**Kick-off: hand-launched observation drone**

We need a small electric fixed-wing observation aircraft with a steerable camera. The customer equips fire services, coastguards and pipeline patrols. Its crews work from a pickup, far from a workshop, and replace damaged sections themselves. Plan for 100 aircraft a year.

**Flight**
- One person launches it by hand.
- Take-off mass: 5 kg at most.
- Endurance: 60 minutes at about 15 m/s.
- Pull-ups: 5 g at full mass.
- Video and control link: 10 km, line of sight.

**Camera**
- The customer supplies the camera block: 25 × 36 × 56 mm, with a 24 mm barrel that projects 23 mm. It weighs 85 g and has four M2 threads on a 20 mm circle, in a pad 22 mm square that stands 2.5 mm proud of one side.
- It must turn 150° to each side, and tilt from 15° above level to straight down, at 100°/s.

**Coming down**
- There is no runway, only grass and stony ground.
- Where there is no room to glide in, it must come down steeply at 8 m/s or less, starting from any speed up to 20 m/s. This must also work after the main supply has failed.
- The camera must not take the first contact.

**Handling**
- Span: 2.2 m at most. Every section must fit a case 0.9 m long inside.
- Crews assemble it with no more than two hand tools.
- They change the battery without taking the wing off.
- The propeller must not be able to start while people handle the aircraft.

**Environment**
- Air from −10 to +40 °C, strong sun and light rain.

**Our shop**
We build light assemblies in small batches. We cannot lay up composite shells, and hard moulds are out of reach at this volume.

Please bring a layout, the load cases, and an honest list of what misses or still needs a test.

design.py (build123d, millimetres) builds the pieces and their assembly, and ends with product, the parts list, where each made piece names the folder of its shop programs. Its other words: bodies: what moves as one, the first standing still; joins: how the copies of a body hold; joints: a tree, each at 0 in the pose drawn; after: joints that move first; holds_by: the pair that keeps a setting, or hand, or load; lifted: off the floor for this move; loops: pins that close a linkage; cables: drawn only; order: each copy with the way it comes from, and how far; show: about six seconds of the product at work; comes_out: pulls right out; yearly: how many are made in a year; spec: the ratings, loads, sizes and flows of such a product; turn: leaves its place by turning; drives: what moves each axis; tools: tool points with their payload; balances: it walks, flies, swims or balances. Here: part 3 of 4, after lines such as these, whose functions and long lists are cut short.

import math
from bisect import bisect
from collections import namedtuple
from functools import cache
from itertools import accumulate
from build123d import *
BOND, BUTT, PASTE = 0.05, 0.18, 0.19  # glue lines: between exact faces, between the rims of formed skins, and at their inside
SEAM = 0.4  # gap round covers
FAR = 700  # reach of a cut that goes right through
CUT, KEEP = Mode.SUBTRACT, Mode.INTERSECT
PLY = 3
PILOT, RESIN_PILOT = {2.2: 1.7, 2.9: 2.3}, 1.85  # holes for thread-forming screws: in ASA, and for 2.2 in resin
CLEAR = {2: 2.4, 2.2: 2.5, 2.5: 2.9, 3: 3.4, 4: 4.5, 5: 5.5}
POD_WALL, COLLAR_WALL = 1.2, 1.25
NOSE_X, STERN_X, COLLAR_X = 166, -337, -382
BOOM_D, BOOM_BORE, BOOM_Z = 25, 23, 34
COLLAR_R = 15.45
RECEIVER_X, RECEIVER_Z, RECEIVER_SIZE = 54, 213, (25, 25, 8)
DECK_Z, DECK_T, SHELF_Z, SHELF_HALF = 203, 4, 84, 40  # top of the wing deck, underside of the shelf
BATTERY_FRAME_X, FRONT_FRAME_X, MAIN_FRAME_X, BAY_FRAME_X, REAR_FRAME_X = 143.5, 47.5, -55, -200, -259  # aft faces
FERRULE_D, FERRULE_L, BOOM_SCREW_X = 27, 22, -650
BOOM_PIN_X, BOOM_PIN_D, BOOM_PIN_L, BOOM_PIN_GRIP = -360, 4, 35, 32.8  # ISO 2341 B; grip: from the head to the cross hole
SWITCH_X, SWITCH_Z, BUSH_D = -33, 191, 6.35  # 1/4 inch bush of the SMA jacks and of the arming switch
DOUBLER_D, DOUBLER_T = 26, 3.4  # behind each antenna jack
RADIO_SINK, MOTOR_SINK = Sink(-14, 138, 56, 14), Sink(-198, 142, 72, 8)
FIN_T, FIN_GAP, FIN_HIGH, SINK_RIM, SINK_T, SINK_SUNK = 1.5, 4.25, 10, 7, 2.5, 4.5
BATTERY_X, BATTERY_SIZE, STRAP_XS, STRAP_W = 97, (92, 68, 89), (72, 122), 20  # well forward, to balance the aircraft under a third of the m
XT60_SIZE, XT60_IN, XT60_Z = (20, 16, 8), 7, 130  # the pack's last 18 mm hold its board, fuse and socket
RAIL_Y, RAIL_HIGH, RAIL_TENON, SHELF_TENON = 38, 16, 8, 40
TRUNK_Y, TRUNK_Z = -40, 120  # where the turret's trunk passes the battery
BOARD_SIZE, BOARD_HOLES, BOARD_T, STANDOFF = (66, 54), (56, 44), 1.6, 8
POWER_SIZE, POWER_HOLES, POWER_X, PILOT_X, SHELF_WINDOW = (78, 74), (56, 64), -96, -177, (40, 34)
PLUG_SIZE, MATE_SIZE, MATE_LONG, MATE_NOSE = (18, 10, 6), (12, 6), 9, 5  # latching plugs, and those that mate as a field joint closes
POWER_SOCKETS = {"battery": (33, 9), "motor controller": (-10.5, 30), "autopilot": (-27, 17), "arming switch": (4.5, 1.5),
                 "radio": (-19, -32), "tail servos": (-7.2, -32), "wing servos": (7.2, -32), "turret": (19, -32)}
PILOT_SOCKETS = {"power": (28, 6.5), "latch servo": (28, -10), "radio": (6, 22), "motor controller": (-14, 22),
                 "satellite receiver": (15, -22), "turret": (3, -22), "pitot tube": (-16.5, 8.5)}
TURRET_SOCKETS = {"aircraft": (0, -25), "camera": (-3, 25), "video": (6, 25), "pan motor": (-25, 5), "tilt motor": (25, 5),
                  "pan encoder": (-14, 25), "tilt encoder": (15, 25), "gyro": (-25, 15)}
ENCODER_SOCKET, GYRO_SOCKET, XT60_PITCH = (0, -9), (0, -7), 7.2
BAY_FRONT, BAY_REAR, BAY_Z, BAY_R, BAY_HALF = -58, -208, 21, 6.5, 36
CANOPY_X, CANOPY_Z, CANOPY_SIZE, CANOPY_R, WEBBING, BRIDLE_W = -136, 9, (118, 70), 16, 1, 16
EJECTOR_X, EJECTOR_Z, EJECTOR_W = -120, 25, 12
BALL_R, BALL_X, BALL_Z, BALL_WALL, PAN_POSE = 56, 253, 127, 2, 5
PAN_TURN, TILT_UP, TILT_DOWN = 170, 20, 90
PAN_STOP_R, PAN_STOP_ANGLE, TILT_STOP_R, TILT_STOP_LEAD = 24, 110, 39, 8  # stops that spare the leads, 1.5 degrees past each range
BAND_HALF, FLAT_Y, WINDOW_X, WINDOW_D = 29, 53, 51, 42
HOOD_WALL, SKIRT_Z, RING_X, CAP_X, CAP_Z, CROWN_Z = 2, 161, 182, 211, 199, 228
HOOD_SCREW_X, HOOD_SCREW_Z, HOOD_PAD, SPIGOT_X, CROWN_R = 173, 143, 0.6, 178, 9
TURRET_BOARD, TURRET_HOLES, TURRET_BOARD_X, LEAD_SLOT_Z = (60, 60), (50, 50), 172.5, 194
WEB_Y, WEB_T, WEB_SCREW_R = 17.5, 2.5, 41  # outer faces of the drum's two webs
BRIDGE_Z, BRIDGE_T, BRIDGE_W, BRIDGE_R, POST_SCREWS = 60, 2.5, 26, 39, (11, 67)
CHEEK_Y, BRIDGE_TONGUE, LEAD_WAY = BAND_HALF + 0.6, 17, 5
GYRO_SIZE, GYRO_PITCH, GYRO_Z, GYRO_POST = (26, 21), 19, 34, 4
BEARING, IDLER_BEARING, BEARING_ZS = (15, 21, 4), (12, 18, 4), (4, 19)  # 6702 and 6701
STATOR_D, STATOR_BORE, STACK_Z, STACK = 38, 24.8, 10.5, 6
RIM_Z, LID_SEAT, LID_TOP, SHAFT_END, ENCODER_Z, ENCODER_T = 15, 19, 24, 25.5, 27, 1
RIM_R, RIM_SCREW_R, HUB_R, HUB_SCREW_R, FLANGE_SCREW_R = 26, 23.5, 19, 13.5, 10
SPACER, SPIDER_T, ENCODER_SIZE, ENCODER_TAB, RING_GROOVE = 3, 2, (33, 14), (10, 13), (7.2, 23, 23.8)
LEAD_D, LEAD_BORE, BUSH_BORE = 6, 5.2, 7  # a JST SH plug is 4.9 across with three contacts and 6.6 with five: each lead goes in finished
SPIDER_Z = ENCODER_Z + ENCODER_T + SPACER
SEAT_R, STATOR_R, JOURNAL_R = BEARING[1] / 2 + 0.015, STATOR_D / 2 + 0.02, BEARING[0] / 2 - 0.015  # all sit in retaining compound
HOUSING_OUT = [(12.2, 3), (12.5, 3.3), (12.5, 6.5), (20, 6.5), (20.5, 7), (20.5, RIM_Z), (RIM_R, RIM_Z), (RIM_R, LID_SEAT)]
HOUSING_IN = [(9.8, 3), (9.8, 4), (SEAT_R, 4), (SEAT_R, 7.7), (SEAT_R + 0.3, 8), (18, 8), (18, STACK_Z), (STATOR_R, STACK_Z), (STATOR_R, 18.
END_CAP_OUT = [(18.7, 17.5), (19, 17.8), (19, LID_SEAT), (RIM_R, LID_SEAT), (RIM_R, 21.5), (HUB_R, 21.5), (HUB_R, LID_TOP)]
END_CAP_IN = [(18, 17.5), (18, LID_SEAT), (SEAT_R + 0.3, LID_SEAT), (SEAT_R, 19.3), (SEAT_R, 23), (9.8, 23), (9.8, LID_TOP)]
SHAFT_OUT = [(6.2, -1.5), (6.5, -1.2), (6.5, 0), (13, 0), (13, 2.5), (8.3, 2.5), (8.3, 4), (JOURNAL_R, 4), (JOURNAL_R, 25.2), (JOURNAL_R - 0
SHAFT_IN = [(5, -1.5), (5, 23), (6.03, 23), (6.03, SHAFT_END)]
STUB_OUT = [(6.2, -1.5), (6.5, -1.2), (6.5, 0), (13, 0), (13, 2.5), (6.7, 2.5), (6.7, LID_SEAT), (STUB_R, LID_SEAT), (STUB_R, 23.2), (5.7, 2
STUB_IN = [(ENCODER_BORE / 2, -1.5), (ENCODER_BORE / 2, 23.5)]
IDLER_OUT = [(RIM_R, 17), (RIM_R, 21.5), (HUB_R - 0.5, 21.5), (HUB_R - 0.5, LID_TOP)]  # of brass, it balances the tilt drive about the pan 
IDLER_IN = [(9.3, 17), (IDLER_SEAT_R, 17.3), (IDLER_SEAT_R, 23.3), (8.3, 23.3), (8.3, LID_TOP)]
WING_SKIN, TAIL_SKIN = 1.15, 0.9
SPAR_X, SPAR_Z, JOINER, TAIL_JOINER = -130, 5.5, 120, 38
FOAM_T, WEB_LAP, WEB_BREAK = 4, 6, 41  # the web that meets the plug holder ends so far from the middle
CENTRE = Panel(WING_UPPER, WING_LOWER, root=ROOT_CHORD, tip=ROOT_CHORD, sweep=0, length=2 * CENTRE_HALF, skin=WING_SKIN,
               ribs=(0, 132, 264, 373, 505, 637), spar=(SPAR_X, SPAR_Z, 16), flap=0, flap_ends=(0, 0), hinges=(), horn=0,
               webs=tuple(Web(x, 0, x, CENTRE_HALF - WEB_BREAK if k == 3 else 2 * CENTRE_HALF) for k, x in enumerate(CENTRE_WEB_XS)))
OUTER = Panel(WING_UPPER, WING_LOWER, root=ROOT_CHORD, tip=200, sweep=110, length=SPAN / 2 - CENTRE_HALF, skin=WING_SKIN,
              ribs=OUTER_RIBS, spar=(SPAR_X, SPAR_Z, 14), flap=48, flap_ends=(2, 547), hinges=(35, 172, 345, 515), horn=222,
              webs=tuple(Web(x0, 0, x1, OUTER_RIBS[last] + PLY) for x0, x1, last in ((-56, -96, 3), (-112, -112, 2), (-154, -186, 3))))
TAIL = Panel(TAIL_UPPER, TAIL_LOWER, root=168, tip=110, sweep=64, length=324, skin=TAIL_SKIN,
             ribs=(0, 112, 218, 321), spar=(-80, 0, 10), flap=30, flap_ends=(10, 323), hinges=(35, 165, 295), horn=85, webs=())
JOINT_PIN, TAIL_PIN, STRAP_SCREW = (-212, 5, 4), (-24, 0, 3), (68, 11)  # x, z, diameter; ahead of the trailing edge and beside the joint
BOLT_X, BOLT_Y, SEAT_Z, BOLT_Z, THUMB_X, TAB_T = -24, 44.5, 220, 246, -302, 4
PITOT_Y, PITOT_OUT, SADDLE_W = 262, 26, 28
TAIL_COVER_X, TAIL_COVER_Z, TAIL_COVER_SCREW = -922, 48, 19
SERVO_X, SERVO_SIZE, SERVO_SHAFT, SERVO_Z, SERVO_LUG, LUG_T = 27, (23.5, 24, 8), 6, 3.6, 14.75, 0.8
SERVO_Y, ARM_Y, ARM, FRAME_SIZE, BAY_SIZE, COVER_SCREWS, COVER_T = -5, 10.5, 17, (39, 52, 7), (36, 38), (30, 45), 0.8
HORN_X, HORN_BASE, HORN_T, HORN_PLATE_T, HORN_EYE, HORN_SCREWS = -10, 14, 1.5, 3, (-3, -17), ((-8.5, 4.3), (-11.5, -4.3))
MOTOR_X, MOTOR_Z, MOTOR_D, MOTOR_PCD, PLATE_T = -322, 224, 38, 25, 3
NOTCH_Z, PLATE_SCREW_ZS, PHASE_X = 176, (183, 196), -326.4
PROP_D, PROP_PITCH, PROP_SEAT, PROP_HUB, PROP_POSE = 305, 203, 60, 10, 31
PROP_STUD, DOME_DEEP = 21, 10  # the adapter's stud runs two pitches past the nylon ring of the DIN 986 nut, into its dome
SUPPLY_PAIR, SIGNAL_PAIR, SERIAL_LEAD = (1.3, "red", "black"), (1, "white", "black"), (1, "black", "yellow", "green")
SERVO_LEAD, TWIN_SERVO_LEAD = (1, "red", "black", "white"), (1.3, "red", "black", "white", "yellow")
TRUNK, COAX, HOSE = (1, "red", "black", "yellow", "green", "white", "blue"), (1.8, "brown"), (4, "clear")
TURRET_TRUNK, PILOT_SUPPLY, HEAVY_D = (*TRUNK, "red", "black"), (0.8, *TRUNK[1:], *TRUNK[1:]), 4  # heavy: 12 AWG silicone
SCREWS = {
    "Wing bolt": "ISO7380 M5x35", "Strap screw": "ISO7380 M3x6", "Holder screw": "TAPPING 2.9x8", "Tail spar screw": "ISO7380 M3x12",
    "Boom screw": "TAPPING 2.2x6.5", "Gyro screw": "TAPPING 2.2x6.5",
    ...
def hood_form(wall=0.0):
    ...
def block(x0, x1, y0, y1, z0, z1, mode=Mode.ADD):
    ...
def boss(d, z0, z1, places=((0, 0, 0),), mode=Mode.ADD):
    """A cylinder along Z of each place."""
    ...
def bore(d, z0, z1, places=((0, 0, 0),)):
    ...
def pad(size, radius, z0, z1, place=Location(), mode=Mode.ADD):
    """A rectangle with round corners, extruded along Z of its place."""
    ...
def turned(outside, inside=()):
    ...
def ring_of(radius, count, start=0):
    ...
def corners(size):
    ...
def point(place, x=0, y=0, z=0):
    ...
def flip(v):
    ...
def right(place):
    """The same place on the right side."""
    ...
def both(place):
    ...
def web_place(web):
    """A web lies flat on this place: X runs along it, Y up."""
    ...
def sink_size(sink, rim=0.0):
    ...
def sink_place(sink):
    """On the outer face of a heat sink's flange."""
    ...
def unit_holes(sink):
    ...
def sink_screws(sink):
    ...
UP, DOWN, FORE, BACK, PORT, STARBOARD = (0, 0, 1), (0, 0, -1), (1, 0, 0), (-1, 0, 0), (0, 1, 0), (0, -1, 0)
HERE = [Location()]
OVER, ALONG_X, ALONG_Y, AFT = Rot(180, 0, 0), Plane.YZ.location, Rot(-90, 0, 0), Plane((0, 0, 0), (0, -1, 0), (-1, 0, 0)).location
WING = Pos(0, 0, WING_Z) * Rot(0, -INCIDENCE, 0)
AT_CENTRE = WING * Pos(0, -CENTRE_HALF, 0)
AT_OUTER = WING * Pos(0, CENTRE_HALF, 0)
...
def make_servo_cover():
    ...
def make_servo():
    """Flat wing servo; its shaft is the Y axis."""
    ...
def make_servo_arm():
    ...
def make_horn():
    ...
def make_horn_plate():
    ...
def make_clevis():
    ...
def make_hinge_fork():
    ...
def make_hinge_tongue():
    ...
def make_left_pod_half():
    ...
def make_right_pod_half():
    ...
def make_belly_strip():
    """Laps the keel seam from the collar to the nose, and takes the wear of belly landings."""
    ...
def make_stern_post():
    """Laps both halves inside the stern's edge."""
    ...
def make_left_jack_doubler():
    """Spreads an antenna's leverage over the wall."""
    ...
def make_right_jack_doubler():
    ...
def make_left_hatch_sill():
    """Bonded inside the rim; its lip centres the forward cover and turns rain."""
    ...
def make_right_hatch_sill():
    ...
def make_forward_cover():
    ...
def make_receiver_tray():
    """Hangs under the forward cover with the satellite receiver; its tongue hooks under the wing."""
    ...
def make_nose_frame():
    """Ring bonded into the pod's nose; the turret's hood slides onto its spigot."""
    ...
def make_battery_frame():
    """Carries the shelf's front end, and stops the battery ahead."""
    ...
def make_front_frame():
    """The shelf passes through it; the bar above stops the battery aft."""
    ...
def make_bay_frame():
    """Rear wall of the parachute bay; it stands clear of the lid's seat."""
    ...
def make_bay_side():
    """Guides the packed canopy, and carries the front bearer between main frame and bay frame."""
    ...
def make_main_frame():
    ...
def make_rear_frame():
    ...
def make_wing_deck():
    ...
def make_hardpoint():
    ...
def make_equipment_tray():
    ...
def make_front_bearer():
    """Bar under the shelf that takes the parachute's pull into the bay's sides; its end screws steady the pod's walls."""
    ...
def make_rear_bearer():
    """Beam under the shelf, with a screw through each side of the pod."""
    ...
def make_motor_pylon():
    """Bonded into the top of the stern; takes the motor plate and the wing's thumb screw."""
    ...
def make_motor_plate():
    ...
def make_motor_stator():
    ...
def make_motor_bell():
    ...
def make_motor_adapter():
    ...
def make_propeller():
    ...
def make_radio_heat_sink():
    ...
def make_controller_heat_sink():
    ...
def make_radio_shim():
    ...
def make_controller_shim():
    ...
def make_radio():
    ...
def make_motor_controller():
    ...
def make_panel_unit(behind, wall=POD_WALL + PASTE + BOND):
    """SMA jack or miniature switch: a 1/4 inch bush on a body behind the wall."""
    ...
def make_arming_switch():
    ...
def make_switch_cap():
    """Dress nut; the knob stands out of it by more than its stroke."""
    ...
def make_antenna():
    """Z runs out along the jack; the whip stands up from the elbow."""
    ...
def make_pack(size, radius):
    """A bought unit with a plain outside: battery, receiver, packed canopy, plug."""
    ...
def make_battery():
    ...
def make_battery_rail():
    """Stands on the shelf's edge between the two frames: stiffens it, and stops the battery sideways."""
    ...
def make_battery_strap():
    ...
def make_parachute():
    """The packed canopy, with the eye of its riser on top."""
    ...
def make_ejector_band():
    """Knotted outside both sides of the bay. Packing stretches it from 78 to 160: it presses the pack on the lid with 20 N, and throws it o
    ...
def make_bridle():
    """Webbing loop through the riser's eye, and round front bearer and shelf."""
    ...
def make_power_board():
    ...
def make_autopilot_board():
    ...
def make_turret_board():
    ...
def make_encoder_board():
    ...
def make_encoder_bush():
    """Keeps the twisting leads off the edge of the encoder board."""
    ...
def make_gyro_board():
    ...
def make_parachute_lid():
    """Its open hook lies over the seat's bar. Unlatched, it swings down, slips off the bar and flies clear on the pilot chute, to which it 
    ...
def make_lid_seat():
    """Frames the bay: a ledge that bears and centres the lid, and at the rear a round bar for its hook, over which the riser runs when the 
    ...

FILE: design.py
# ---------------------------------------------------------------- Turret


def make_hood():
    deck = BALL_Z + BRIDGE_Z + RIM_Z
    with BuildPart() as floor:
        block(CAP_X + 10, FAR, -80, 80, CAP_Z - 2.5, CAP_Z)
        add(hood_form(HOOD_WALL / 2), mode=KEEP)
        boss(2 * RIM_R + 3, CAP_Z - 5, deck, [(BALL_X, 0)])
        pad((8, 3.4), 0.5, 0.5, CAP_Z - 1 - BALL_Z - BRIDGE_Z, Pos(AT_PAN.position) * Rot(0, 0, 180) * PAN_STOP[0] * Pos(1.5, 0))  # meets the pan stop screw
        bore(2 * HOUSING_OUT[4][0] + 0.3, SKIRT_Z, deck, [(BALL_X, 0)])
        bore(3 + 2 * BOND, RIM_Z - 8, RIM_Z, [AT_PAN * hole for hole in MOUNT_HOLES])
    with BuildPart() as lip:
        add(hood_form(HOOD_WALL / 2))
        block(CAP_X, FAR, -80, 80, CAP_Z, 300, CUT)
        add(hood_form(HOOD_WALL + 0.3))
        block(CAP_X - 3, FAR, -80, 80, CAP_Z - 2, 300, KEEP)  # stands inside the cap's seam and turns rain
        block(CAP_X + 4, FAR, -80, 80, CAP_Z + 3, 300, CUT)
        add(hood_form(HOOD_WALL + 1.3), mode=CUT)
    with BuildPart() as hood:
        add(hood_form())
        block(RING_X, FAR, -80, 80, 0, SKIRT_Z, CUT)
        add(hood_form(HOOD_WALL), mode=CUT)
        block(CAP_X, FAR, -80, 80, CAP_Z, 300, CUT)
        add(floor.part)
        add(lip.part)
        bore(4.6, BRIDGE_Z + 6, 80, [AT_BALL * spot for spot in corners(POST_SCREWS)])  # a driver reaches the yoke's screws
        for screw in AT_HOOD_SCREWS:
            pad((13, 11), 4, -1, HOOD_PAD, screw)
        bore(CLEAR[3], -5, 1, AT_HOOD_SCREWS)
    return hood.part


def make_hood_cap():
    posts = [AT_PAN * hole for hole in CROWN_HOLES]
    with BuildPart() as legs:
        boss(6.4, SPIDER_Z + SPIDER_T, 50, posts)
        add(hood_form(HOOD_WALL / 2), mode=KEEP)
    with BuildPart() as cap:
        add(hood_form())
        block(CAP_X + SEAM, FAR, -80, 80, CAP_Z + SEAM, 300, KEEP)
        add(hood_form(HOOD_WALL), mode=CUT)
        add(legs.part)
        bore(CLEAR[2], SPIDER_Z, 50, posts)
        bore(4.4, CROWN_SEAT, 50, posts)
    return cap.part


def make_turret_wall():
    """Closes the hood behind the ball, and carries the turret's board."""
    posts = [AT_TURRET_BOARD * spot for spot in corners(TURRET_HOLES)]
    with BuildPart() as wall:
        block(RING_X - 3, RING_X - 1.5, -80, 80, 0, 300)
        add(hood_form(HOOD_WALL + BOND), mode=KEEP)
        boss(7, TURRET_BOARD_X - RING_X + 3, 0, posts)
        bore(PILOT[2.9], -7, 0, posts)
        pad((22, 12), 4, RING_X - 4, RING_X, Pos(0, 0, LEAD_SLOT_Z) * ALONG_X, CUT)  # way of the leads
    return wall.part


def make_camera_drum():
    """The band of the ball that tilts, with the window and the web that the drive turns."""
    far = Rot(0, 0, 180) * ON_WEB
    with BuildPart() as room:
        Sphere(BALL_R - BALL_WALL, rotation=(90, 0, 0))
        block(-60, 60, WEB_Y - WEB_T, WEB_Y, -60, 60, CUT)
        bore(WINDOW_D + 20, WINDOW_X - 4, 60, [ALONG_X])
        for hole in WEB_HOLES:
            pad((20, 7), 3.4, -2 * WEB_Y, -WEB_T, far * hole * Pos(6.5, 0), CUT)
        with Locations(Rot(0, TILT_UP + TILT_STOP_LEAD, 0), Rot(0, -TILT_DOWN - TILT_STOP_LEAD, 0)):
            block(-2, 2, WEB_Y, 60, -60, -TILT_STOP_R, CUT)  # lugs that meet the cheek's peg
    with BuildPart() as drum:
        Sphere(BALL_R, rotation=(90, 0, 0))
        block(-60, WINDOW_X, -BAND_HALF, BAND_HALF, -60, 60, KEEP)
        add(room.part, mode=CUT)
        bore(WINDOW_D + 0.3, WINDOW_X - 2, 60, [ALONG_X])
        bore(28, 40, 60, [ALONG_X])
        bore(13.2, -WEB_T, 0, [ON_WEB])
        bore(CLEAR[2], -WEB_T, 0, [ON_WEB * hole for hole in FLANGE_HOLES])
        bore(RESIN_PILOT, -11, 0, [far * hole for hole in WEB_HOLES])
        boss(5.2, -GYRO_POST, 0, [ON_GYRO_POSTS * hole for hole in GYRO_HOLES])
        bore(RESIN_PILOT, -GYRO_POST - WEB_T, 0, [ON_GYRO_POSTS * hole for hole in GYRO_HOLES])
    return drum.part


def make_camera_cradle():
    """The drum's second web: a cross that carries camera and idler stub."""
    with BuildPart() as cradle:
        with BuildSketch():
            Circle(18)
            for turn in (45, 135):
                SlotCenterToCenter(2 * WEB_SCREW_R, 7, rotation=turn)
        extrude(amount=WEB_T)
        bore(13.2, 0, WEB_T)
        bore(CLEAR[2.2], 0, WEB_T, FLANGE_HOLES + WEB_HOLES)
    return cradle.part


def make_camera():
    far = Rot(0, 0, 180) * ON_WEB
    with BuildPart() as camera:
        pad((25, 36), 3, -36, 20, ALONG_X)
        boss(24, 20, 43, [ALONG_X])
        bore(19, 42, 43, [ALONG_X])
        pad((22, 22), 2, -6, -WEB_T, far)
        bore(2, -WEB_T - 5, 0, [far * hole for hole in FLANGE_HOLES])
    return camera.part


def make_cheek():
    """One side of the yoke: a spherical cap with a post up to the bridge."""
    inner, top, seat = CHEEK_Y, BRIDGE_Z - BRIDGE_T, SPIDER_Z + SPIDER_T
    screws = [ON_WEB * hole for hole in HUB_HOLES]
    with BuildPart() as room:
        Sphere(BALL_R - BALL_WALL, rotation=(90, 0, 0))
        block(-60, 60, 0, FLAT_Y - BALL_WALL, -60, 60, KEEP)
    with BuildPart() as peg:
        Sphere(BALL_R - BALL_WALL / 2, rotation=(90, 0, 0))
        block(-2.5, 2.5, BAND_HALF - 4, FLAT_Y, -TILT_STOP_R - 5.5, -TILT_STOP_R, KEEP)  # tilt stop
    with BuildPart() as spigot:
        boss(2 * HUB_R + 4, LID_TOP - 2, LID_TOP + 2, [ON_WEB])  # centres the cheek on the drive's hub
        bore(2 * HUB_R + 0.35, LID_TOP - 2, LID_TOP + 2, [ON_WEB])
        chamfer(spigot.faces().sort_by(Axis.Y)[0].inner_wires()[0].edges(), 0.4)
        for screw in screws:
            pad((6, 4), 0.5, LID_TOP, LID_TOP + 2, screw * Pos(4, 0))
    with BuildPart() as cheek:
        Sphere(BALL_R, rotation=(90, 0, 0))
        block(-10.5, 10.5, inner, inner + 8, 36, top + 2)
        block(-BRIDGE_TONGUE / 2 - BOND, BRIDGE_TONGUE / 2 + BOND, inner, inner + 8, top, top + 2, CUT)  # groove for the bridge's tongue
        block(-60, 60, inner, FLAT_Y, -60, 60, KEEP)
        add(room.part, mode=CUT)
        add(peg.part)
        boss(5.6, LID_TOP, seat, screws)
        boss(7.4, seat - 2, seat + 1.5, screws)
        add(spigot.part)
        bore(CLEAR[2.2], LID_TOP, 40, screws)
        bore(5.4, seat, 40, screws)
        bore(3 + 2 * BOND, top - 6, top, [(side * POST_SCREWS[0] / 2, POST_SCREWS[1] / 2) for side in (-1, 1)])
        block(-1.5, 1.5, inner, inner + 4, 36, top, CUT)  # way of the lead
    return cheek.part


def make_yoke_bridge():
    with BuildPart() as bridge:
        with BuildSketch():
            Circle(BRIDGE_R)
            Rectangle(BRIDGE_W, 2 * BRIDGE_R + 2, mode=KEEP)
            Circle(6.6, mode=CUT)
            with Locations(*corners((BRIDGE_TONGUE + 20, 2 * CHEEK_Y + 20))):
                Rectangle(20, 20, mode=CUT)  # tongue and shoulders square each cheek
            SlotOverall(66, LEAD_WAY, rotation=90, mode=CUT)  # way of the leads into the pan shaft
        extrude(amount=BRIDGE_T)
        bore(CLEAR[2.2], 0, BRIDGE_T, FLANGE_HOLES + corners(POST_SCREWS))
        bore(2, 0, BRIDGE_T, PAN_STOP)  # M2
    return bridge.part


def make_crown_plate():
    with BuildPart() as plate:
        with BuildSketch():
            Circle(CROWN_R + 3.5)
            SlotCenterToCenter(2 * HUB_SCREW_R, 7)
            Circle(4.5, mode=CUT)
        extrude(amount=SPIDER_T)
        bore(CLEAR[2], 0, SPIDER_T, ENCODER_HOLES)
        bore(2, 0, SPIDER_T, CROWN_HOLES)  # M2
    return plate.part


def make_drive_housing():
    with BuildPart() as housing:
        turned(HOUSING_OUT, HOUSING_IN)
        bore(2, RIM_Z, LID_SEAT, END_CAP_HOLES)  # M2
        bore(CLEAR[2], RIM_Z, LID_SEAT, MOUNT_HOLES)
    return housing.part


def make_drive_end_cap():
    with BuildPart() as cap:
        turned(END_CAP_OUT, END_CAP_IN)
        bore(CLEAR[2], LID_SEAT, LID_TOP, END_CAP_HOLES + MOUNT_HOLES)
        bore(LEAD_D, LID_SEAT, LID_TOP, [LEAD_HOLE])
        bore(2, LID_SEAT, LID_TOP, HUB_HOLES + ENCODER_HOLES)  # M2
    return cap.part


def make_drive_shaft():
    radius, z0, z1 = RING_GROOVE
    with BuildPart() as shaft:
        turned([*SHAFT_OUT[:-2], (JOURNAL_R, z0), (radius, z0), (radius, z1), (JOURNAL_R, z1), *SHAFT_OUT[-2:]], SHAFT_IN)
        bore(2, 0, SHAFT_OUT[4][1], FLANGE_HOLES)  # M2
    return shaft.part


def make_idler_stub():
    with BuildPart() as stub:
        turned(STUB_OUT, STUB_IN)
        bore(CLEAR[2], 0, STUB_OUT[4][1], FLANGE_HOLES)
    return stub.part


def make_idler_housing():
    """It has play in its cheek and is tightened last, where the drive's two bearings put it; its own bearing floats endwise."""
    with BuildPart() as housing:
        turned(IDLER_OUT, IDLER_IN)
        bore(2, IDLER_OUT[0][1], LID_TOP, HUB_HOLES)  # M2
    return housing.part


def make_drive_stator():
    z0, z1, outer, inner = STACK_Z, STACK_Z + STACK, STATOR_D / 2, STATOR_BORE / 2
    with BuildPart() as stator:
        turned([(17, z0 - 2), (17.5, z0 - 1.5), (17.5, z0), (outer, z0), (outer, z1), (17.5, z1), (17.5, z1 + 1.5), (17, z1 + 2)],
               [(13, z0 - 2), (inner, z0), (inner, z1), (13, z1 + 2)])
    return stator.part


def make_drive_rotor():
    z0, z1 = BEARING_ZS[0] + BEARING[2], BEARING_ZS[1]
    with BuildPart() as rotor:
        boss(16.8, z0, z1)
        boss(STATOR_BORE - 0.8, STACK_Z - 1, STACK_Z + STACK + 1)
        bore(BEARING[0] + 0.04, z0, z1)
    return rotor.part


# ---------------------------------------------------------------- Standard parts


def make_ring(inside, outside, high):
    """Washer, spacer, bush, magnet, bearing ring; with no inside a pin or a pane."""
    with BuildPart() as ring:
        boss(outside, 0, high)
        if inside:
            bore(inside, 0, high)
    return ring.part


def make_snap_ring():
    with BuildPart() as ring:
        add(make_ring(2 * RING_GROOVE[0], 16.8, 0.75))
        block(0, 10, -1.5, 1.5, 0, 1, CUT)
    return ring.part


def make_insert(d, length):
    with BuildPart() as insert:
        boss(d + 1, -length, 0)
        bore(d, -length, 0)
    return insert.part


def make_pushrod():
    with BuildPart() as rod:
        boss(2, -18, 0)
    return rod.part


def make_hexagon(d, flats, high):
    with BuildPart() as nut:
        with BuildSketch():
            RegularPolygon(flats / 2, 6, major_radius=False)
            Circle(d / 2, mode=CUT)
        extrude(amount=high)
    return nut.part


def make_dome_nut():
    with BuildPart() as nut:
        add(make_hexagon(6, 10, 4.8))
        boss(9.5, 4.8, 12)
        fillet(nut.edges().sort_by(Axis.Z)[-1], 4.5)
        bore(6, 0, DOME_DEEP)
    return nut.part


def make_thumb_screw():
    with BuildPart() as screw:
        turned([(0, -10), (2, -10), (2, 0), (4, 0), (4, 4), (8, 4), (8, 7.5), (7.5, 8), (0, 8)])
        bore(1, 4, 8, ring_of(8.1, 24))
    return screw.part


HEADS = {"ISO4762": {1.6: (3, 1.6), 2: (3.8, 2), 2.5: (4.5, 2.5), 3: (5.5, 3)},
         "ISO7380": {2.5: (4.7, 1.4), 3: (5.7, 1.65), 4: (7.6, 2.2), 5: (9.5, 2.75)},
         "ISO7045": {2: (4, 1.6)}, "TAPPING": {2.2: (4.2, 1.8), 2.9: (5.5, 2.4)}}

@cache
def make_screw(name):
    kind, size = name.split()
    d, length = (float(v) for v in size.lstrip("M").split("x"))
    head, high = HEADS[kind][d]
    tip = [(0.1 * d, -length), (d / 2, 0.8 * d - length)] if kind == "TAPPING" else [(0.38 * d, -length), (d / 2, 0.12 * d - length)]
    crown = [(head / 2, 0.9 * high), (0.46 * head, high)] if kind == "ISO4762" else [(head / 2, (0.2 if kind == "ISO7380" else 0.5) * high), (0.41 * head, 0.72 * high), (0.28 * head, high)]
    with BuildPart() as screw:
        turned([(0, -length), *tip, (d / 2, 0), (head / 2, 0), *crown, (0, high)])
        with BuildSketch(Plane.XY.offset(high)):
            if kind in ("ISO4762", "ISO7380"):
                RegularPolygon((0.45 if kind == "ISO4762" else 0.37) * d, 6)
            else:
                Rectangle(0.9 * d, 0.25 * d)
                Rectangle(0.25 * d, 0.9 * d)
        extrude(amount=-0.55 * high, mode=CUT)
    return screw.part


def screws(use, places):
    return [place * make_screw(SCREWS[use]) for place in places]


def copies(piece, places):
    return [place * piece for place in places]


def on(bases, holes, z=0.0):
    return [base * hole * Pos(0, 0, z) for base in bases for hole in holes]


def rib_places(base, panel, number):
    place = base * rib_place(panel.ribs[number])
    return [place, right(place * Pos(0, 0, PLY)) * OVER]


def web_places(base, panel, number):
    place = base * web_place(panel.webs[number])
    return [place, right(place * Pos(0, 0, FOAM_T)) * OVER]


if __name__ == "__main__":
    sinks, drives = (RADIO_SINK, MOTOR_SINK), (AT_PAN, AT_TILT)
    knuckles = [place for c in CONTROLS for place in c.knuckles]
    eyes = [eye for c in CONTROLS for eye in (c.arm_eye, c.horn_eye)]
    joints = [WING * Pos(0, y, 0) for y in JOINT_YS]
    bearings = [drive * Pos(0, 0, z) for drive in drives for z in BEARING_ZS]
    board_holes = on([AT_POWER], corners(POWER_HOLES)) + on([AT_PILOT], corners(BOARD_HOLES))
    assembly = Compound(children=[
        Location() * make_right_pod_half(),  # Right pod half-1
        Location() * make_left_pod_half(),  # Left pod half-1
        Location() * make_belly_strip(),  # Belly strip-1
        Location() * make_stern_post(),  # Stern post-1
        AT_HATCH * make_left_hatch_sill(),  # Left hatch sill-1
        AT_HATCH * make_right_hatch_sill(),  # Right hatch sill-1
        AT_HATCH * make_forward_cover(),  # Forward cover-1
        Location() * make_receiver_tray(),  # Receiver tray-1
        Pos(RECEIVER_X, 0, RECEIVER_Z) * make_pack(RECEIVER_SIZE, 1),  # Satellite receiver-1
        *screws("Receiver screw", AT_RECEIVER_SCREWS),  # Receiver screw
        *screws("Cover screw", [AT_HATCH_SCREW]),  # Cover screw
        Location() * make_nose_frame(),  # Nose frame-1
        *copies(make_insert(3, 5), [AT_HATCH_SCREW * Pos(0, 0, -1.5), *on(AT_HOOD_SCREWS, [Location()], -HOOD_WALL - 0.6)]),  # Nose insert
        Pos(BATTERY_FRAME_X, 0, 0) * ALONG_X * make_battery_frame(),  # Battery frame-1
        Pos(FRONT_FRAME_X, 0, 0) * ALONG_X * make_front_frame(),  # Front frame-1
        Pos(MAIN_FRAME_X, 0, 0) * ALONG_X * make_main_frame(),  # Main frame-1
        Pos(BAY_FRAME_X, 0, 0) * ALONG_X * make_bay_frame(),  # Bay frame-1
        *copies(make_bay_side(), [rib_place(y) for y in (BAY_HALF, -BAY_HALF - PLY)]),  # Bay side
        Pos(REAR_FRAME_X, 0, 0) * ALONG_X * make_rear_frame(),  # Rear frame-1
        Pos(0, 0, DECK_Z - DECK_T) * make_wing_deck(),  # Wing deck-1
        *copies(make_hardpoint(), on(AT_BOLTS, [Location()], DECK_Z - DECK_T)),  # Hardpoint
        Pos(0, 0, SHELF_Z) * make_equipment_tray(),  # Equipment tray-1
        Location() * make_front_bearer(),  # Front bearer-1
        Location() * make_rear_bearer(),  # Rear bearer-1
        *screws("Front bearer screw", both(AT_BEARER_SCREWS[0])),  # Front bearer screw
        *screws("Rear bearer screw", both(AT_BEARER_SCREWS[1])),  # Rear bearer screw
        Location() * make_motor_pylon(),  # Motor pylon-1
        *copies(make_insert(4, 8), [*AT_PLATE_SCREWS, Pos(THUMB_X, 0, DECK_Z)]),  # Pylon insert
        Pos(0, 0, BOOM_Z) * make_boom_socket(),  # Boom socket-1
        AT_BUNGS[0] * make_boom_key(),  # Boom key-1
        AT_BATTERY * make_battery(),  # Battery-1
        AT_XT60 * make_pack(XT60_SIZE, 1),  # Battery plug-1
        *copies(make_battery_rail(), [Pos(BATTERY_X, 0, SHELF_Z + PLY + RAIL_HIGH / 2) * rib_place(y - PLY / 2) for y in (RAIL_Y, -RAIL_Y)]),  # Battery rail
        *copies(make_battery_strap(), [Pos(x, 0, SHELF_Z) for x in STRAP_XS]),  # Battery strap
        AT_POWER * make_power_board(),  # Power board-1
        AT_PILOT * make_autopilot_board(),  # Autopilot board-1
        *copies(make_hexagon(3, 5.5, STANDOFF), on([AT_POWER], corners(POWER_HOLES), -STANDOFF)),  # Standoff
        *copies(make_ring(3, 7, STANDOFF), on([AT_PILOT], corners(BOARD_HOLES), -STANDOFF)),  # Board damper
        *screws("Board screw", on(board_holes, HERE, BOARD_T)),  # Board screw
        *screws("Shelf screw", [p * OVER for p in on(board_holes, HERE, -STANDOFF - PLY)]),  # Shelf screw
        sink_place(RADIO_SINK) * make_radio_shim(),  # Radio shim-1
        sink_place(MOTOR_SINK) * make_controller_shim(),  # Controller shim-1
        sink_place(RADIO_SINK) * make_radio_heat_sink(),  # Radio heat sink-1
        sink_place(MOTOR_SINK) * make_controller_heat_sink(),  # Controller heat sink-1
        sink_place(RADIO_SINK) * Pos(0, 0, -SINK_T) * make_radio(),  # Radio-1
        sink_place(MOTOR_SINK) * Pos(0, 0, -SINK_T) * make_motor_controller(),  # Motor controller-1
        *screws("Heat sink screw", [p for sink in sinks for p in sink_screws(sink)]),  # Heat sink screw
        *screws("Unit screw", [p * OVER for sink in sinks for p in on([sink_place(sink)], unit_holes(sink), -SINK_T - 2)]),  # Unit screw
        AT_JACK * make_left_jack_doubler(),  # Left jack doubler-1
        right(AT_JACK) * make_right_jack_doubler(),  # Right jack doubler-1
        *copies(make_panel_unit(10, POD_WALL + DOUBLER_T), both(AT_JACK)),  # Antenna jack
        *copies(make_hexagon(BUSH_D, 8, 2), both(AT_JACK)),  # Jack nut
        *copies(make_antenna(), [AT_JACK, right(AT_JACK) * Rot(0, 0, 180)]),  # Antenna
        AT_SWITCH * make_arming_switch(),  # Arming switch-1
        AT_SWITCH * make_switch_cap(),  # Switch cap-1
        Location() * make_parachute_lid(),  # Parachute lid-1
        Location() * make_lid_seat(),  # Lid seat-1
        Pos(EJECTOR_X, 0, EJECTOR_Z) * make_ejector_band(),  # Ejector band-1
        Pos(CANOPY_X, 0, CANOPY_Z) * make_parachute(),  # Parachute-1
        Location() * make_bridle(),  # Bridle-1
        AT_MOTOR * Pos(0, 0, -PLATE_T) * make_motor_plate(),  # Motor plate-1
        AT_MOTOR * make_motor_stator(),  # Motor stator-1
        AT_MOTOR * make_motor_bell(),  # Motor bell-1
        AT_MOTOR * make_motor_adapter(),  # Motor adapter-1
        AT_MOTOR * Pos(0, 0, PROP_SEAT) * Rot(0, 0, -PROP_POSE) * make_propeller(),  # Propeller-1
        AT_MOTOR * Pos(0, 0, PROP_SEAT + PROP_HUB) * make_ring(6.4, 12, 1.6),  # Propeller washer-1
        AT_MOTOR * Pos(0, 0, PROP_SEAT + PROP_HUB + 1.6) * make_dome_nut(),  # Propeller nut-1
        *screws("Motor screw", [p * OVER for p in on([AT_MOTOR], MOTOR_HOLES, -PLATE_T)]),  # Motor screw
        *screws("Motor plate screw", on(AT_PLATE_SCREWS, [Location()], PLATE_T)),  # Motor plate screw
        AT_CENTRE * make_centre_upper_skin(),  # Centre upper skin-1
        AT_CENTRE * make_centre_lower_skin(),  # Centre lower skin-1
        *copies(make_centre_rib(), [AT_CENTRE * rib_place(y) for y in CENTRE.ribs]),  # Centre rib
        AT_CENTRE * make_centre_spar(),  # Centre spar-1
        *copies(make_spar_collar(), both(AT_OUTER * Pos(SPAR_X, -2 * PLY, SPAR_Z) * ALONG_Y)),  # Spar collar
        AT_CENTRE * web_place(CENTRE.webs[0]) * make_centre_web(0),  # Centre web A-1
        AT_CENTRE * web_place(CENTRE.webs[1]) * make_centre_web(1),  # Centre web B-1
        AT_CENTRE * web_place(CENTRE.webs[2]) * make_centre_web(2),  # Centre web C-1
        *copies(make_centre_web(3), web_places(AT_CENTRE, CENTRE, 3)),  # Centre web D
        AT_CENTRE * web_place(CENTRE.webs[4]) * make_centre_web(4),  # Centre web E-1
        AT_CENTRE * make_centre_edge_tape(),  # Centre edge tape-1
        *copies(make_bolt_block(), both(WING * Pos(0, BOLT_Y, 0))),  # Bolt block
        *copies(make_bolt_bush(), on(AT_BOLTS, HERE, SEAT_Z)),  # Bolt bush
        *screws("Wing bolt", on(AT_BOLTS, [Location()], BOLT_Z)),  # Wing bolt
        Location() * make_wing_tab(),  # Wing tab-1
        Pos(THUMB_X, 0, DECK_Z + TAB_T) * make_thumb_screw(),  # Thumb screw-1
        WING * make_plug_holder(),  # Plug holder-1
        *screws("Holder screw", on([WING], AT_HOLDER_SCREWS)),  # Holder screw
        *copies(make_pack(PLUG_SIZE, 1), [AT_WING_PLUG, AT_TAIL_PLUG, AT_TURRET_PLUG]),  # Harness plug
        *copies(make_joint_socket(), AT_MATES),  # Joint socket
        *copies(make_joint_plug(), AT_MATES),  # Joint plug
        AT_COUPLING * make_hose_coupling(),  # Hose coupling-1
        WING * Pos(0, PITOT_Y, 0) * make_pitot_saddle(),  # Pitot saddle-1
        WING * Pos(0, PITOT_Y, 0) * ALONG_X * make_pitot_tube(),  # Pitot tube-1
        *copies(make_joint_block(), joints),  # Joint block
        *copies(make_insert(3, 5), on(joints, [AT_STRAP * OVER], -WING_SKIN)),  # Joint insert
        *copies(make_joint_strap(), both(AT_OUTER * AT_STRAP * Pos(0, 0, -1))),  # Joint strap
        *screws("Strap screw", on(joints, [AT_STRAP * OVER], 1)),  # Strap screw
        *copies(make_ring(0, JOINT_PIN[2], 30), both(AT_OUTER * Pos(JOINT_PIN[0], -15, JOINT_PIN[1]) * ALONG_Y)),  # Wing pin
        AT_OUTER * make_left_upper_skin(),  # Left upper skin-1
        AT_OUTER * make_left_lower_skin(),  # Left lower skin-1
        right(AT_OUTER) * make_right_upper_skin(),  # Right upper skin-1
        right(AT_OUTER) * make_right_lower_skin(),  # Right lower skin-1
        *copies(make_wing_rib(0), rib_places(AT_OUTER, OUTER, 0)),  # Wing rib A
        *copies(make_wing_rib(1), rib_places(AT_OUTER, OUTER, 1)),  # Wing rib B
        *copies(make_wing_rib(2), rib_places(AT_OUTER, OUTER, 2)),  # Wing rib C
        *copies(make_wing_rib(3), rib_places(AT_OUTER, OUTER, 3)),  # Wing rib D
        *copies(make_wing_rib(4), rib_places(AT_OUTER, OUTER, 4)),  # Wing rib E
        *copies(make_wing_rib(5), rib_places(AT_OUTER, OUTER, 5)),  # Wing tip rib
        *copies(make_wing_web(0), web_places(AT_OUTER, OUTER, 0)),  # Wing web A
        *copies(make_wing_web(1), web_places(AT_OUTER, OUTER, 1)),  # Wing web B
        *copies(make_wing_web(2), web_places(AT_OUTER, OUTER, 2)),  # Wing web C
        AT_OUTER * make_left_edge_tape(),  # Left edge tape-1
        right(AT_OUTER) * make_right_edge_tape(),  # Right edge tape-1
        *copies(make_outer_spar(), [AT_OUTER, right(AT_OUTER * Pos(0, OUTER.ribs[-2] + 6 - JOINER, 0))]),  # Outer spar
        *copies(make_wing_rear_spar(), [CONTROLS[0].hinge, CONTROLS[1].hinge * OVER]),  # Wing rear spar
        *copies(make_wing_hinge_block(), [place for c in CONTROLS[:2] for place in c.knuckles]),  # Wing hinge block
        CONTROLS[0].hinge * make_left_aileron(),  # Left aileron-1
        CONTROLS[1].hinge * make_right_aileron(),  # Right aileron-1
        Pos(0, 0, BOOM_Z) * make_boom(),  # Boom-1
        AT_BOOM * Pos(0, 0, -COLLAR_X) * make_ring(BOOM_D, FERRULE_D, FERRULE_L),  # Boom ferrule-1
        *copies(make_boom_bung(), AT_BUNGS),  # Boom bung
        *screws("Boom screw", [Pos(BOOM_SCREW_X, 0, BOOM_Z + BOOM_D / 2 - 0.04)]),  # Boom screw
        AT_PIN_HEAD * make_boom_pin(),  # Boom pin-1
        AT_BOOM_PIN * Pos(0, 0, -COLLAR_R - 1) * make_ring(4.3, 9, 0.8),  # Boom washer-1
        AT_PIN_HEAD * Pos(0, 0, -BOOM_PIN_GRIP) * make_boom_clip(),  # Boom clip-1
        Location() * make_tail_sleeve(),  # Tail sleeve-1
        AT_TAIL_COVER * make_tail_cover(),  # Tail cover-1
        *screws("Tail cover screw", on([AT_TAIL_COVER], ring_of(TAIL_COVER_SCREW, 2), 2)),  # Tail cover screw
        *copies(make_insert(3, 4), both(AT_ROD_SCREW)),  # Tail insert
        *screws("Tail spar screw", both(AT_ROD_SCREW)),  # Tail spar screw
        AT_TAIL * make_left_tail_upper_skin(),  # Left tail upper skin-1
        AT_TAIL * make_left_tail_lower_skin(),  # Left tail lower skin-1
        right(AT_TAIL) * make_right_tail_upper_skin(),  # Right tail upper skin-1
        right(AT_TAIL) * make_right_tail_lower_skin(),  # Right tail lower skin-1
        *copies(make_tail_rib(0), rib_places(AT_TAIL, TAIL, 0)),  # Tail rib A
        *copies(make_tail_rib(1), rib_places(AT_TAIL, TAIL, 1)),  # Tail rib B
        *copies(make_tail_rib(2), rib_places(AT_TAIL, TAIL, 2)),  # Tail rib C
        *copies(make_tail_rib(3), rib_places(AT_TAIL, TAIL, 3)),  # Tail tip rib
        *copies(make_tail_spar(), [AT_TAIL, right(AT_TAIL * Pos(2 * TAIL.spar[0], 0, 0)) * Rot(0, 0, 180)]),  # Tail spar
        *copies(make_ring(0, TAIL_PIN[2], 16), both(AT_TAIL * Pos(TAIL_PIN[0], -10, 0) * ALONG_Y)),  # Tail pin
        *copies(make_tail_rear_spar(), [CONTROLS[2].hinge, CONTROLS[3].hinge * OVER]),  # Tail rear spar
        *copies(make_tail_hinge_block(), [place for c in CONTROLS[2:] for place in c.knuckles]),  # Tail hinge block
        *copies(make_tail_edge_tape(), [AT_TAIL, right(AT_TAIL) * OVER]),  # Tail edge tape
        CONTROLS[2].hinge * make_left_ruddervator(),  # Left ruddervator-1
        CONTROLS[3].hinge * make_right_ruddervator(),  # Right ruddervator-1
        *copies(make_hinge_fork(), knuckles),  # Hinge fork
        *copies(make_hinge_tongue(), knuckles),  # Hinge tongue
        *copies(make_servo_frame(), AT_FRAMES),  # Servo frame
        *copies(make_servo(), AT_SERVOS),  # Servo
        *copies(make_servo_arm(), AT_ARMS),  # Servo arm
        *copies(make_insert(2, 3), on(AT_LUGS, HERE, -LUG_T / 2)),  # Servo insert
        *screws("Servo screw", on(AT_LUGS, HERE, LUG_T / 2)),  # Servo screw
        *copies(make_servo_cover(), [c.cover for c in CONTROLS]),  # Servo cover
        *screws("Servo cover screw", [p * OVER for c in CONTROLS for p in on([c.frame], corners(COVER_SCREWS), -c.panel.skin - COVER_T)]),  # Servo cover screw
        *copies(make_horn(), [c.horn for c in CONTROLS]),  # Control horn
        *copies(make_horn_plate(), [c.plate for c in CONTROLS]),  # Horn plate
        *screws("Aileron horn screw", [c.horn * Pos(x, y, -HORN_T) * OVER for c in CONTROLS[:2] for x, y in HORN_SCREWS]),  # Aileron horn screw
        *screws("Tail horn screw", [c.horn * Pos(x, y, -HORN_T) * OVER for c in CONTROLS[2:] for x, y in HORN_SCREWS]),  # Tail horn screw
        *copies(make_clevis(), eyes),  # Clevis
        *screws("Clevis pin", on(eyes, [ALONG_Y], 2.6)),  # Clevis pin
        *copies(make_pushrod(), on([c.rod for c in CONTROLS], [ALONG_X], 9)),  # Pushrod
        *copies(make_hexagon(2, 4, 1.6), on(eyes, [ALONG_X], 15)),  # Pushrod nut
        Location() * make_hood(),  # Hood-1
        Location() * make_hood_cap(),  # Hood cap-1
        *screws("Hood screw", on(AT_HOOD_SCREWS, HERE, HOOD_PAD)),  # Hood screw
        *screws("Cap screw", on([AT_PAN], CROWN_HOLES, CROWN_SEAT)),  # Cap screw
        Location() * make_turret_wall(),  # Turret wall-1
        AT_TURRET_BOARD * make_turret_board(),  # Turret board-1
        *screws("Turret board screw", on([AT_TURRET_BOARD], corners(TURRET_HOLES), BOARD_T)),  # Turret board screw
        *copies(make_drive_housing(), drives),  # Drive housing
        *copies(make_drive_end_cap(), drives),  # Drive end cap
        *copies(make_drive_shaft(), [AT_PAN_SHAFT, AT_TILT]),  # Drive shaft
        *copies(make_drive_stator(), drives),  # Drive stator
        *copies(make_drive_rotor(), drives),  # Drive rotor
        *copies(make_ring(BEARING[0], 16.9, BEARING[2]), bearings),  # Drive bearing inner
        *copies(make_ring(17, *BEARING[1:]), bearings),  # Drive bearing outer
        *copies(make_snap_ring(), on(drives, [Location()], RING_GROOVE[1])),  # Snap ring
        *copies(make_ring(8, 12, 3), on(drives, [Location()], SHAFT_IN[1][1])),  # Encoder magnet
        *copies(make_ring(LEAD_BORE, LEAD_D - BOND, LID_TOP - LID_SEAT), on(drives, [LEAD_HOLE], LID_SEAT)),  # Lead bush
        *copies(make_encoder_board(), on(drives, [Location()], ENCODER_Z)),  # Encoder board
        *copies(make_encoder_bush(), on(drives, HERE, ENCODER_Z - 0.5)),  # Encoder bush
        *copies(make_ring(2.2, 4, SPACER), on(drives, ENCODER_HOLES, LID_TOP) + on([AT_PAN], ENCODER_HOLES, SPIDER_Z - SPACER)),  # Encoder spacer
        AT_PAN * Pos(0, 0, SPIDER_Z) * make_crown_plate(),  # Crown plate-1
        *screws("End cap screw", on(drives, END_CAP_HOLES, END_CAP_OUT[4][1])),  # End cap screw
        *screws("Pan mount screw", on([AT_PAN], MOUNT_HOLES, END_CAP_OUT[4][1])),  # Pan mount screw
        *copies(make_insert(2, 4), on([AT_PAN], MOUNT_HOLES, RIM_Z)),  # Hood insert
        *screws("Pan encoder screw", on([AT_PAN], ENCODER_HOLES, SPIDER_Z + SPIDER_T)),  # Pan encoder screw
        *screws("Tilt encoder screw", on([AT_TILT], ENCODER_HOLES, ENCODER_Z + ENCODER_T)),  # Tilt encoder screw
        *screws("Flange screw", [p * OVER for p in on([AT_PAN_SHAFT, AT_TILT], FLANGE_HOLES, -WEB_T)]),  # Flange screw
        AT_PAN_SHAFT * Pos(0, 0, -BRIDGE_T) * make_yoke_bridge(),  # Yoke bridge-1
        *screws("Pan stop screw", on([AT_PAN_SHAFT], PAN_STOP)),  # Pan stop screw
        *copies(make_cheek(), [AT_BALL, AT_BALL * Rot(0, 0, 180)]),  # Cheek
        *copies(make_insert(2, 4), on([AT_PAN_SHAFT], corners(POST_SCREWS), -BRIDGE_T)),  # Cheek insert
        *screws("Yoke screw", on([AT_PAN_SHAFT], corners(POST_SCREWS))),  # Yoke screw
        *screws("Cheek screw", on([AT_TILT, AT_IDLER], HUB_HOLES, SPIDER_Z + SPIDER_T)),  # Cheek screw
        AT_BALL * make_camera_drum(),  # Camera drum-1
        AT_BALL * ALONG_X * Pos(0, 0, WINDOW_X - 2) * make_ring(0, WINDOW_D, 2),  # Window-1
        AT_BALL * make_camera(),  # Camera-1
        AT_GYRO * make_gyro_board(),  # Gyro board-1
        *screws("Gyro screw", on([AT_GYRO], GYRO_HOLES, ENCODER_T)),  # Gyro screw
        AT_IDLER * Pos(0, 0, -WEB_T) * make_camera_cradle(),  # Camera cradle-1
        AT_IDLER * make_idler_stub(),  # Idler stub-1
        AT_IDLER * make_ring(BUSH_BORE, 2 * STUB_IN[0][0] - BOND, LID_TOP),  # Stub bush-1
        AT_IDLER * make_idler_housing(),  # Idler housing-1
        AT_IDLER * Pos(0, 0, LID_SEAT) * make_ring(IDLER_BEARING[0], 13.9, IDLER_BEARING[2]),  # Idler bearing inner-1
        AT_IDLER * Pos(0, 0, LID_SEAT) * make_ring(14, *IDLER_BEARING[1:]),  # Idler bearing outer-1
        *screws("Camera screw", on([AT_IDLER], FLANGE_HOLES, STUB_OUT[4][1])),  # Camera screw
        *screws("Cradle screw", on([AT_IDLER], WEB_HOLES)),  # Cradle screw
    ])


# ---------------------------------------------------------------- The product


def named(piece, *numbers):
    return [f"{piece}-{k}" for k in numbers]


def run_of(piece, count, first=1):
    return named(piece, *range(first, first + count))


def way(place, x=0, y=0, z=0):
    return list(point(place, x, y, z) - place.position)


def made(material, finish, *names):
    return {name: {"folder": name.lower().replace(" ", "_"), "material": material, "finish": finish} for name in names}


def bought(what, material, finish, grams, **more):
    return {"bought": what, "material": material, "finish": finish, "grams": grams, **more}


def tapped(places, d, pitch, z0, z1, male=False):
    return [{"male": male, "d": d, "pitch": pitch, "from": list(point(p, z=z0)), "to": list(point(p, z=z1))} for p in places]


def joined(how, first, *others):
    return [[other, first, how] for other in others]


def put(what, side=None, travel=40, **more):
    return {"put": [what] if isinstance(what, str) else list(what), **({"from": list(side), "travel": travel} if side else {}), **more}


def group(name, *steps):
    return {"group": name, "steps": list(steps)}


def hinge(name, fixed, moves, place, axis, **more):
    return {"name": name, "type": "hinge", "on": fixed, "moves": moves, "at": list(place.position), "axis": way(place, *axis), **more}


def hinge_copies(piece, k):
    return run_of(piece, len(CONTROLS[k].knuckles), 1 + sum(len(c.knuckles) for c in CONTROLS[:k]))


def panel_copies(k):
    """Upper skin, lower skin, edge tape, ribs, webs, spar, rear spar, hinge blocks and pin of the panel that carries control surface k."""
    side, n, tail, hinges = ("Left", "Right")[k % 2], k % 2 + 1, k > 1, len(CONTROLS[k].knuckles)
    kind, stem, tube, tape = ("Tail", f"{side} tail", "Tail spar", f"Tail edge tape-{n}") if tail else ("Wing", side, "Outer spar", f"{side} edge tape-1")
    ribs = [f"{kind} rib {letter}-{n}" for letter in ("ABC" if tail else "ABCDE")] + [f"{kind} tip rib-{n}"]
    webs, blocks = [f"Wing web {letter}-{n}" for letter in "ABC" if not tail], run_of(f"{kind} hinge block", hinges, 1 + hinges * (n - 1))
    return f"{stem} upper skin-1", f"{stem} lower skin-1", tape, ribs, webs, f"{tube}-{n}", f"{kind} rear spar-{n}", blocks, f"{kind} pin-{n}"


def panel_joins(k):
    upper, lower, tape, ribs, webs, tube, rear, blocks, pin = panel_copies(k)
    seat, forks = ribs[0] if k > 1 else f"Joint block-{k + 3}", hinge_copies("Hinge fork", k)
    return [*joined("glue", lower, upper, tape, rear, f"Servo frame-{k + 1}", *ribs, *webs, *([seat] if k < 2 else [])), *joined("glue", upper, tape, rear, *ribs, *webs),
            *joined("glue", ribs[0], tube, f"Joint plug-{k + 1}"), *joined("glue", seat, pin), *joined("glue", rear, *blocks, *forks),
            *([*pair, "glue"] for pair in zip(blocks, forks)), *joined("glue", f"{CONTROLS[k].name.capitalize()}-1", *hinge_copies("Hinge tongue", k))]


def servo_frame_group(k):
    return group(f"servo frame {k + 1}", put(f"Servo frame-{k + 1}"), put(run_of("Servo insert", 2, 2 * k + 1), way(AT_FRAMES[k], z=-1)))

def panel_steps(k):
    """One outer wing or tail panel, with its surface, servo and linkage."""
    c, n, base = CONTROLS[k], k + 1, [*both(AT_OUTER), *both(AT_TAIL)][k]
    upper, lower, tape, ribs, webs, tube, rear, blocks, pin = panel_copies(k)
    up, inboard, below = way(base, z=1), way(base, y=-(-1) ** k), way(c.frame, z=-1)
    return [
        group(f"pushrod {n}", put(f"Pushrod-{n}"), *(put(f"{piece}-{2 * n - (end > 0)}", way(c.rod, end), 10) for piece in ("Pushrod nut", "Clevis") for end in (1, -1))),
        group(c.name, put(f"{c.name.capitalize()}-1"), put(f"Control horn-{n}", below), put(f"Horn plate-{n}", up),
              put(run_of("Tail horn screw" if k > 1 else "Aileron horn screw", 2, 2 * (k % 2) + 1), below),
              *(put(pair, way(c.hinge, 1), 20) for pair in zip(hinge_copies("Hinge fork", k), hinge_copies("Hinge tongue", k)))),
        group(f"panel {n}", put(lower), put(f"@servo frame {n}", up), put(rear, up), put(blocks, up), put(ribs, up), put(tube, inboard, 700),
              *([put(webs, up), put(f"@joint block {k + 3}", up)] if k < 2 else []), put([pin, f"Joint plug-{n}"], inboard), put(upper, up), put(tape, way(base, 1)),
              put([f"Servo-{n}", f"Servo arm-{n}"], below), put(run_of("Servo screw", 2, 2 * k + 1), below),
              put(f"Servo cover-{n}", below), put(run_of("Servo cover screw", 4, 4 * k + 1), below),
              put(f"@{c.name}", way(c.hinge, -1), 70), put(f"@pushrod {n}", below),
              put(f"Clevis pin-{2 * n - 1}", way(c.arm_eye, y=1), 10), put(f"Clevis pin-{2 * n}", way(c.horn_eye, y=1), 10))]


def drive_steps(n, place):
    """The pan (1) or tilt (2) drive."""
    up, down = way(place, z=1), way(place, z=-1)
    bearing = lambda k: put([f"Drive bearing inner-{k}", f"Drive bearing outer-{k}"], up)
    return [put(f"Drive housing-{n}"), bearing(2 * n - 1), put(f"Drive stator-{n}", up), put(f"Drive shaft-{n}", down), put(f"Drive rotor-{n}", up),
            bearing(2 * n), put(f"Snap ring-{n}", up), put(f"Encoder magnet-{n}", up), put(f"Drive end cap-{n}", up), put(f"Lead bush-{n}", up),
            put(run_of("End cap screw", 3, 3 * n - 2), up), put(run_of("Encoder spacer", 2, 2 * n - 1), up), put(f"Encoder board-{n}", up), put(f"Encoder bush-{n}", up)]


def drive_joins(n):
    return [*joined("glue", f"Drive housing-{n}", f"Drive stator-{n}"), *joined("glue", f"Drive shaft-{n}", f"Drive rotor-{n}", f"Encoder magnet-{n}"),
            *joined("glue", f"Drive shaft-{n}", *run_of("Drive bearing inner", 2, 2 * n - 1)), *joined("glue", f"Encoder board-{n}", f"Encoder bush-{n}"),
            *joined("glue", f"Drive housing-{n}", f"Drive bearing outer-{2 * n - 1}"), *joined("glue", f"Drive end cap-{n}", f"Drive bearing outer-{2 * n}", f"Lead bush-{n}")]


def drive_output(n):
    return [*(f"{piece}-{n}" for piece in ("Drive shaft", "Drive rotor", "Snap ring", "Encoder magnet")), *run_of("Drive bearing inner", 2, 2 * n - 1), *run_of("Flange screw", 4, 4 * n - 3)]


def sink_steps(k, sink, word, unit):
    out, inward = way(sink_place(sink), z=1), way(sink_place(sink), z=-1)
    return [put(f"{word} shim-1", inward, 80), put(f"{word} heat sink-1", inward, 80), put(run_of("Heat sink screw", 6, 6 * k + 1), out),
            put(unit, inward, 80), put(run_of("Unit screw", 2, 2 * k + 1), inward, 80)]


def heading(place, spot, direction):
    """A point of a cable with its direction, both in the place's coordinates."""
    return Axis(point(place, *spot), way(place, *direction))


def socket(board, spot, direction=UP, high=4):
    return heading(board, (*spot, BOARD_T + high), direction)


def outlet(use):
    """One of the power board's tall 3 A sockets."""
    return socket(AT_POWER, POWER_SOCKETS[use], high=10)


def mate(k, end):
    """The back of field joint k's socket (-1) or plug (1)."""
    return heading(AT_MATES[k], (0, 0, end * MATE_LONG), UP)


def cable(cores, *stations, side=1):
    """The cores of a cable, bundled along points and headings; after a body's name these lie on that body. Side -1 mirrors it."""
    (d, *colours), body, path = cores, "airframe", []
    for station in stations:
        if isinstance(station, str):
            body = station
        else:
            path.append([body, station.position, station.direction] if isinstance(station, Axis) else [body, Vector(station), None])
    for previous, station, following in zip(path, path[1:], path[2:]):
        if station[2] is None:
            before, after = station[1] - previous[1], following[1] - station[1]
            station[2] = (before / before.length ** 2 + after / after.length ** 2).normalized()
    radius = d / 2 / math.sin(math.pi / len(colours)) if len(colours) > 1 else 0
    for k, colour in enumerate(colours):
        last, through = path[0][2], []
        aside = Plane((0, 0, 0), z_dir=last).x_dir.rotate(Axis((0, 0, 0), last), 360 * k / len(colours)) * radius
        for body, spot, direction in path:
            aside, last = aside - (last + direction) * aside.dot(direction) / (1 + last.dot(direction)), direction
            through.append([body, *(list(v if side > 0 else flip(v)) for v in (spot + aside, direction))])
        yield {"d": d, "finish": f"{colour} rubber", "through": through}


def pod_cables():
    here, radio, controller = Location(), sink_place(RADIO_SINK), sink_place(MOTOR_SINK) * Pos(0, 0, -SINK_T - 5)
    power, pilot = (lambda use: socket(AT_POWER, POWER_SOCKETS[use])), (lambda use: socket(AT_PILOT, PILOT_SOCKETS[use]))
    on_radio = lambda x, y, direction=UP: heading(radio, (x, y, -SINK_T - 14), direction)
    on_plug = lambda y: heading(AT_TURRET_PLUG, (-PLUG_SIZE[0] / 2, y, 3), FORE)
    for pole, colour in enumerate(("black", "red")):
        (x1, y1), (x2, y2), step = POWER_SOCKETS["battery"], POWER_SOCKETS["motor controller"], pole * XT60_PITCH
        yield from cable((HEAVY_D, colour), heading(AT_XT60, (-XT60_SIZE[0] / 2, step - XT60_PITCH / 2, XT60_SIZE[2] / 2), BACK),
                    heading(here, (-44, y1 + step, XT60_Z), BACK), socket(AT_POWER, (x1, y1 + step), DOWN, 10))
        yield from cable((HEAVY_D, colour), socket(AT_POWER, (x2 + step, y2), high=10), (-128, 33, 134 + step), heading(controller, (34, 4 - step, 0), BACK))
    for colour, rise, aft, y in (("black", -6, 3.6, 0), ("red", 0, 0, -2.1), ("yellow", 6, 0, 2.1)):
        yield from cable((HEAVY_D, colour), heading(controller, (-34, -rise, 0), BACK), (REAR_FRAME_X, 15, 141 + rise), (-302, y + 1, 143 - 1.3 * aft),
                    *(heading(here, (PHASE_X - aft, y, z), UP) for z in (NOTCH_Z - 8, MOTOR_Z - 15.5)))
    yield from cable(PILOT_SUPPLY, power("autopilot"), ((POWER_X + PILOT_X) / 2, 12, 114), socket(AT_PILOT, PILOT_SOCKETS["power"], DOWN))
    yield from cable(SIGNAL_PAIR, pilot("motor controller"), heading(controller, (18, sink_size(MOTOR_SINK)[1] / 2, 0), STARBOARD))
    yield from cable(SUPPLY_PAIR, outlet("radio"), (-100, -14, 138), (-54, 18, 148), on_radio(-18, -10))
    yield from cable(SERIAL_LEAD, pilot("radio"), (-135, 16, 150), (-54, 20, 158), on_radio(-18, -20))
    yield from cable(SIGNAL_PAIR, power("arming switch"), (-86, 12, 152), (-54, 24, 176), heading(AT_SWITCH, (0, 0, -14), UP))
    yield from cable(COAX, on_radio(10, -26, DOWN), (4, 26, 178), heading(AT_JACK, (0, 0, -10), UP))
    yield from cable(COAX, on_radio(20, -16, DOWN), (10, -6, 174), heading(right(AT_JACK), (0, 0, -10), UP))
    loop = ((-22, -36, 176), (-2, -35, 156), (-22, -32, 136), (-42, -24, 156), (-26, -22, 182))  # lets the forward cover lie on the wing while the battery is changed
    yield from cable(TRUNK, pilot("satellite receiver"), (-125, -28, 155), (-54, -34, 174), *loop, (2, -22, 198), (24, -13, 216),
                heading(here, (RECEIVER_X - RECEIVER_SIZE[0] / 2, -7, RECEIVER_Z + 4), FORE))
    yield from cable(SERVO_LEAD, pilot("latch servo"), (-125, -18, 120), (-54, -14, 114), heading(here, (-34, -2, SHELF_Z + 6), DOWN), *servo_lead(AT_LATCH))
    yield from cable(SUPPLY_PAIR, outlet("turret"), (-66, -31, 117), (-50, -30, 104), on_plug(2))
    yield from cable(SERIAL_LEAD, pilot("turret"), (-150, -38, 114), (-100, -43, 112), (-56, -39, 104), on_plug(-2))
    yield from cable(SIGNAL_PAIR, heading(AT_TURRET_PLUG, (-5, 0, PLUG_SIZE[2]), UP), (-24, -14, 112), on_radio(-8, 22))
    yield from cable(TURRET_TRUNK, heading(AT_TURRET_PLUG, (PLUG_SIZE[0] / 2, 0, 3), FORE), (15, -37, 98), (FRONT_FRAME_X, TRUNK_Y, 110),
                heading(here, (BATTERY_FRAME_X - 2, TRUNK_Y, TRUNK_Z), FORE), (153, -26, TRUNK_Z), (156, -8, TRUNK_Z), socket(AT_TURRET_BOARD, TURRET_SOCKETS["aircraft"], DOWN))


def servo_lead(frame):
    return [heading(frame, (0, y, 3), PORT) for y in (-FRAME_SIZE[1] / 2 - 1, SERVO_Y - SERVO_SIZE[1] / 2)]
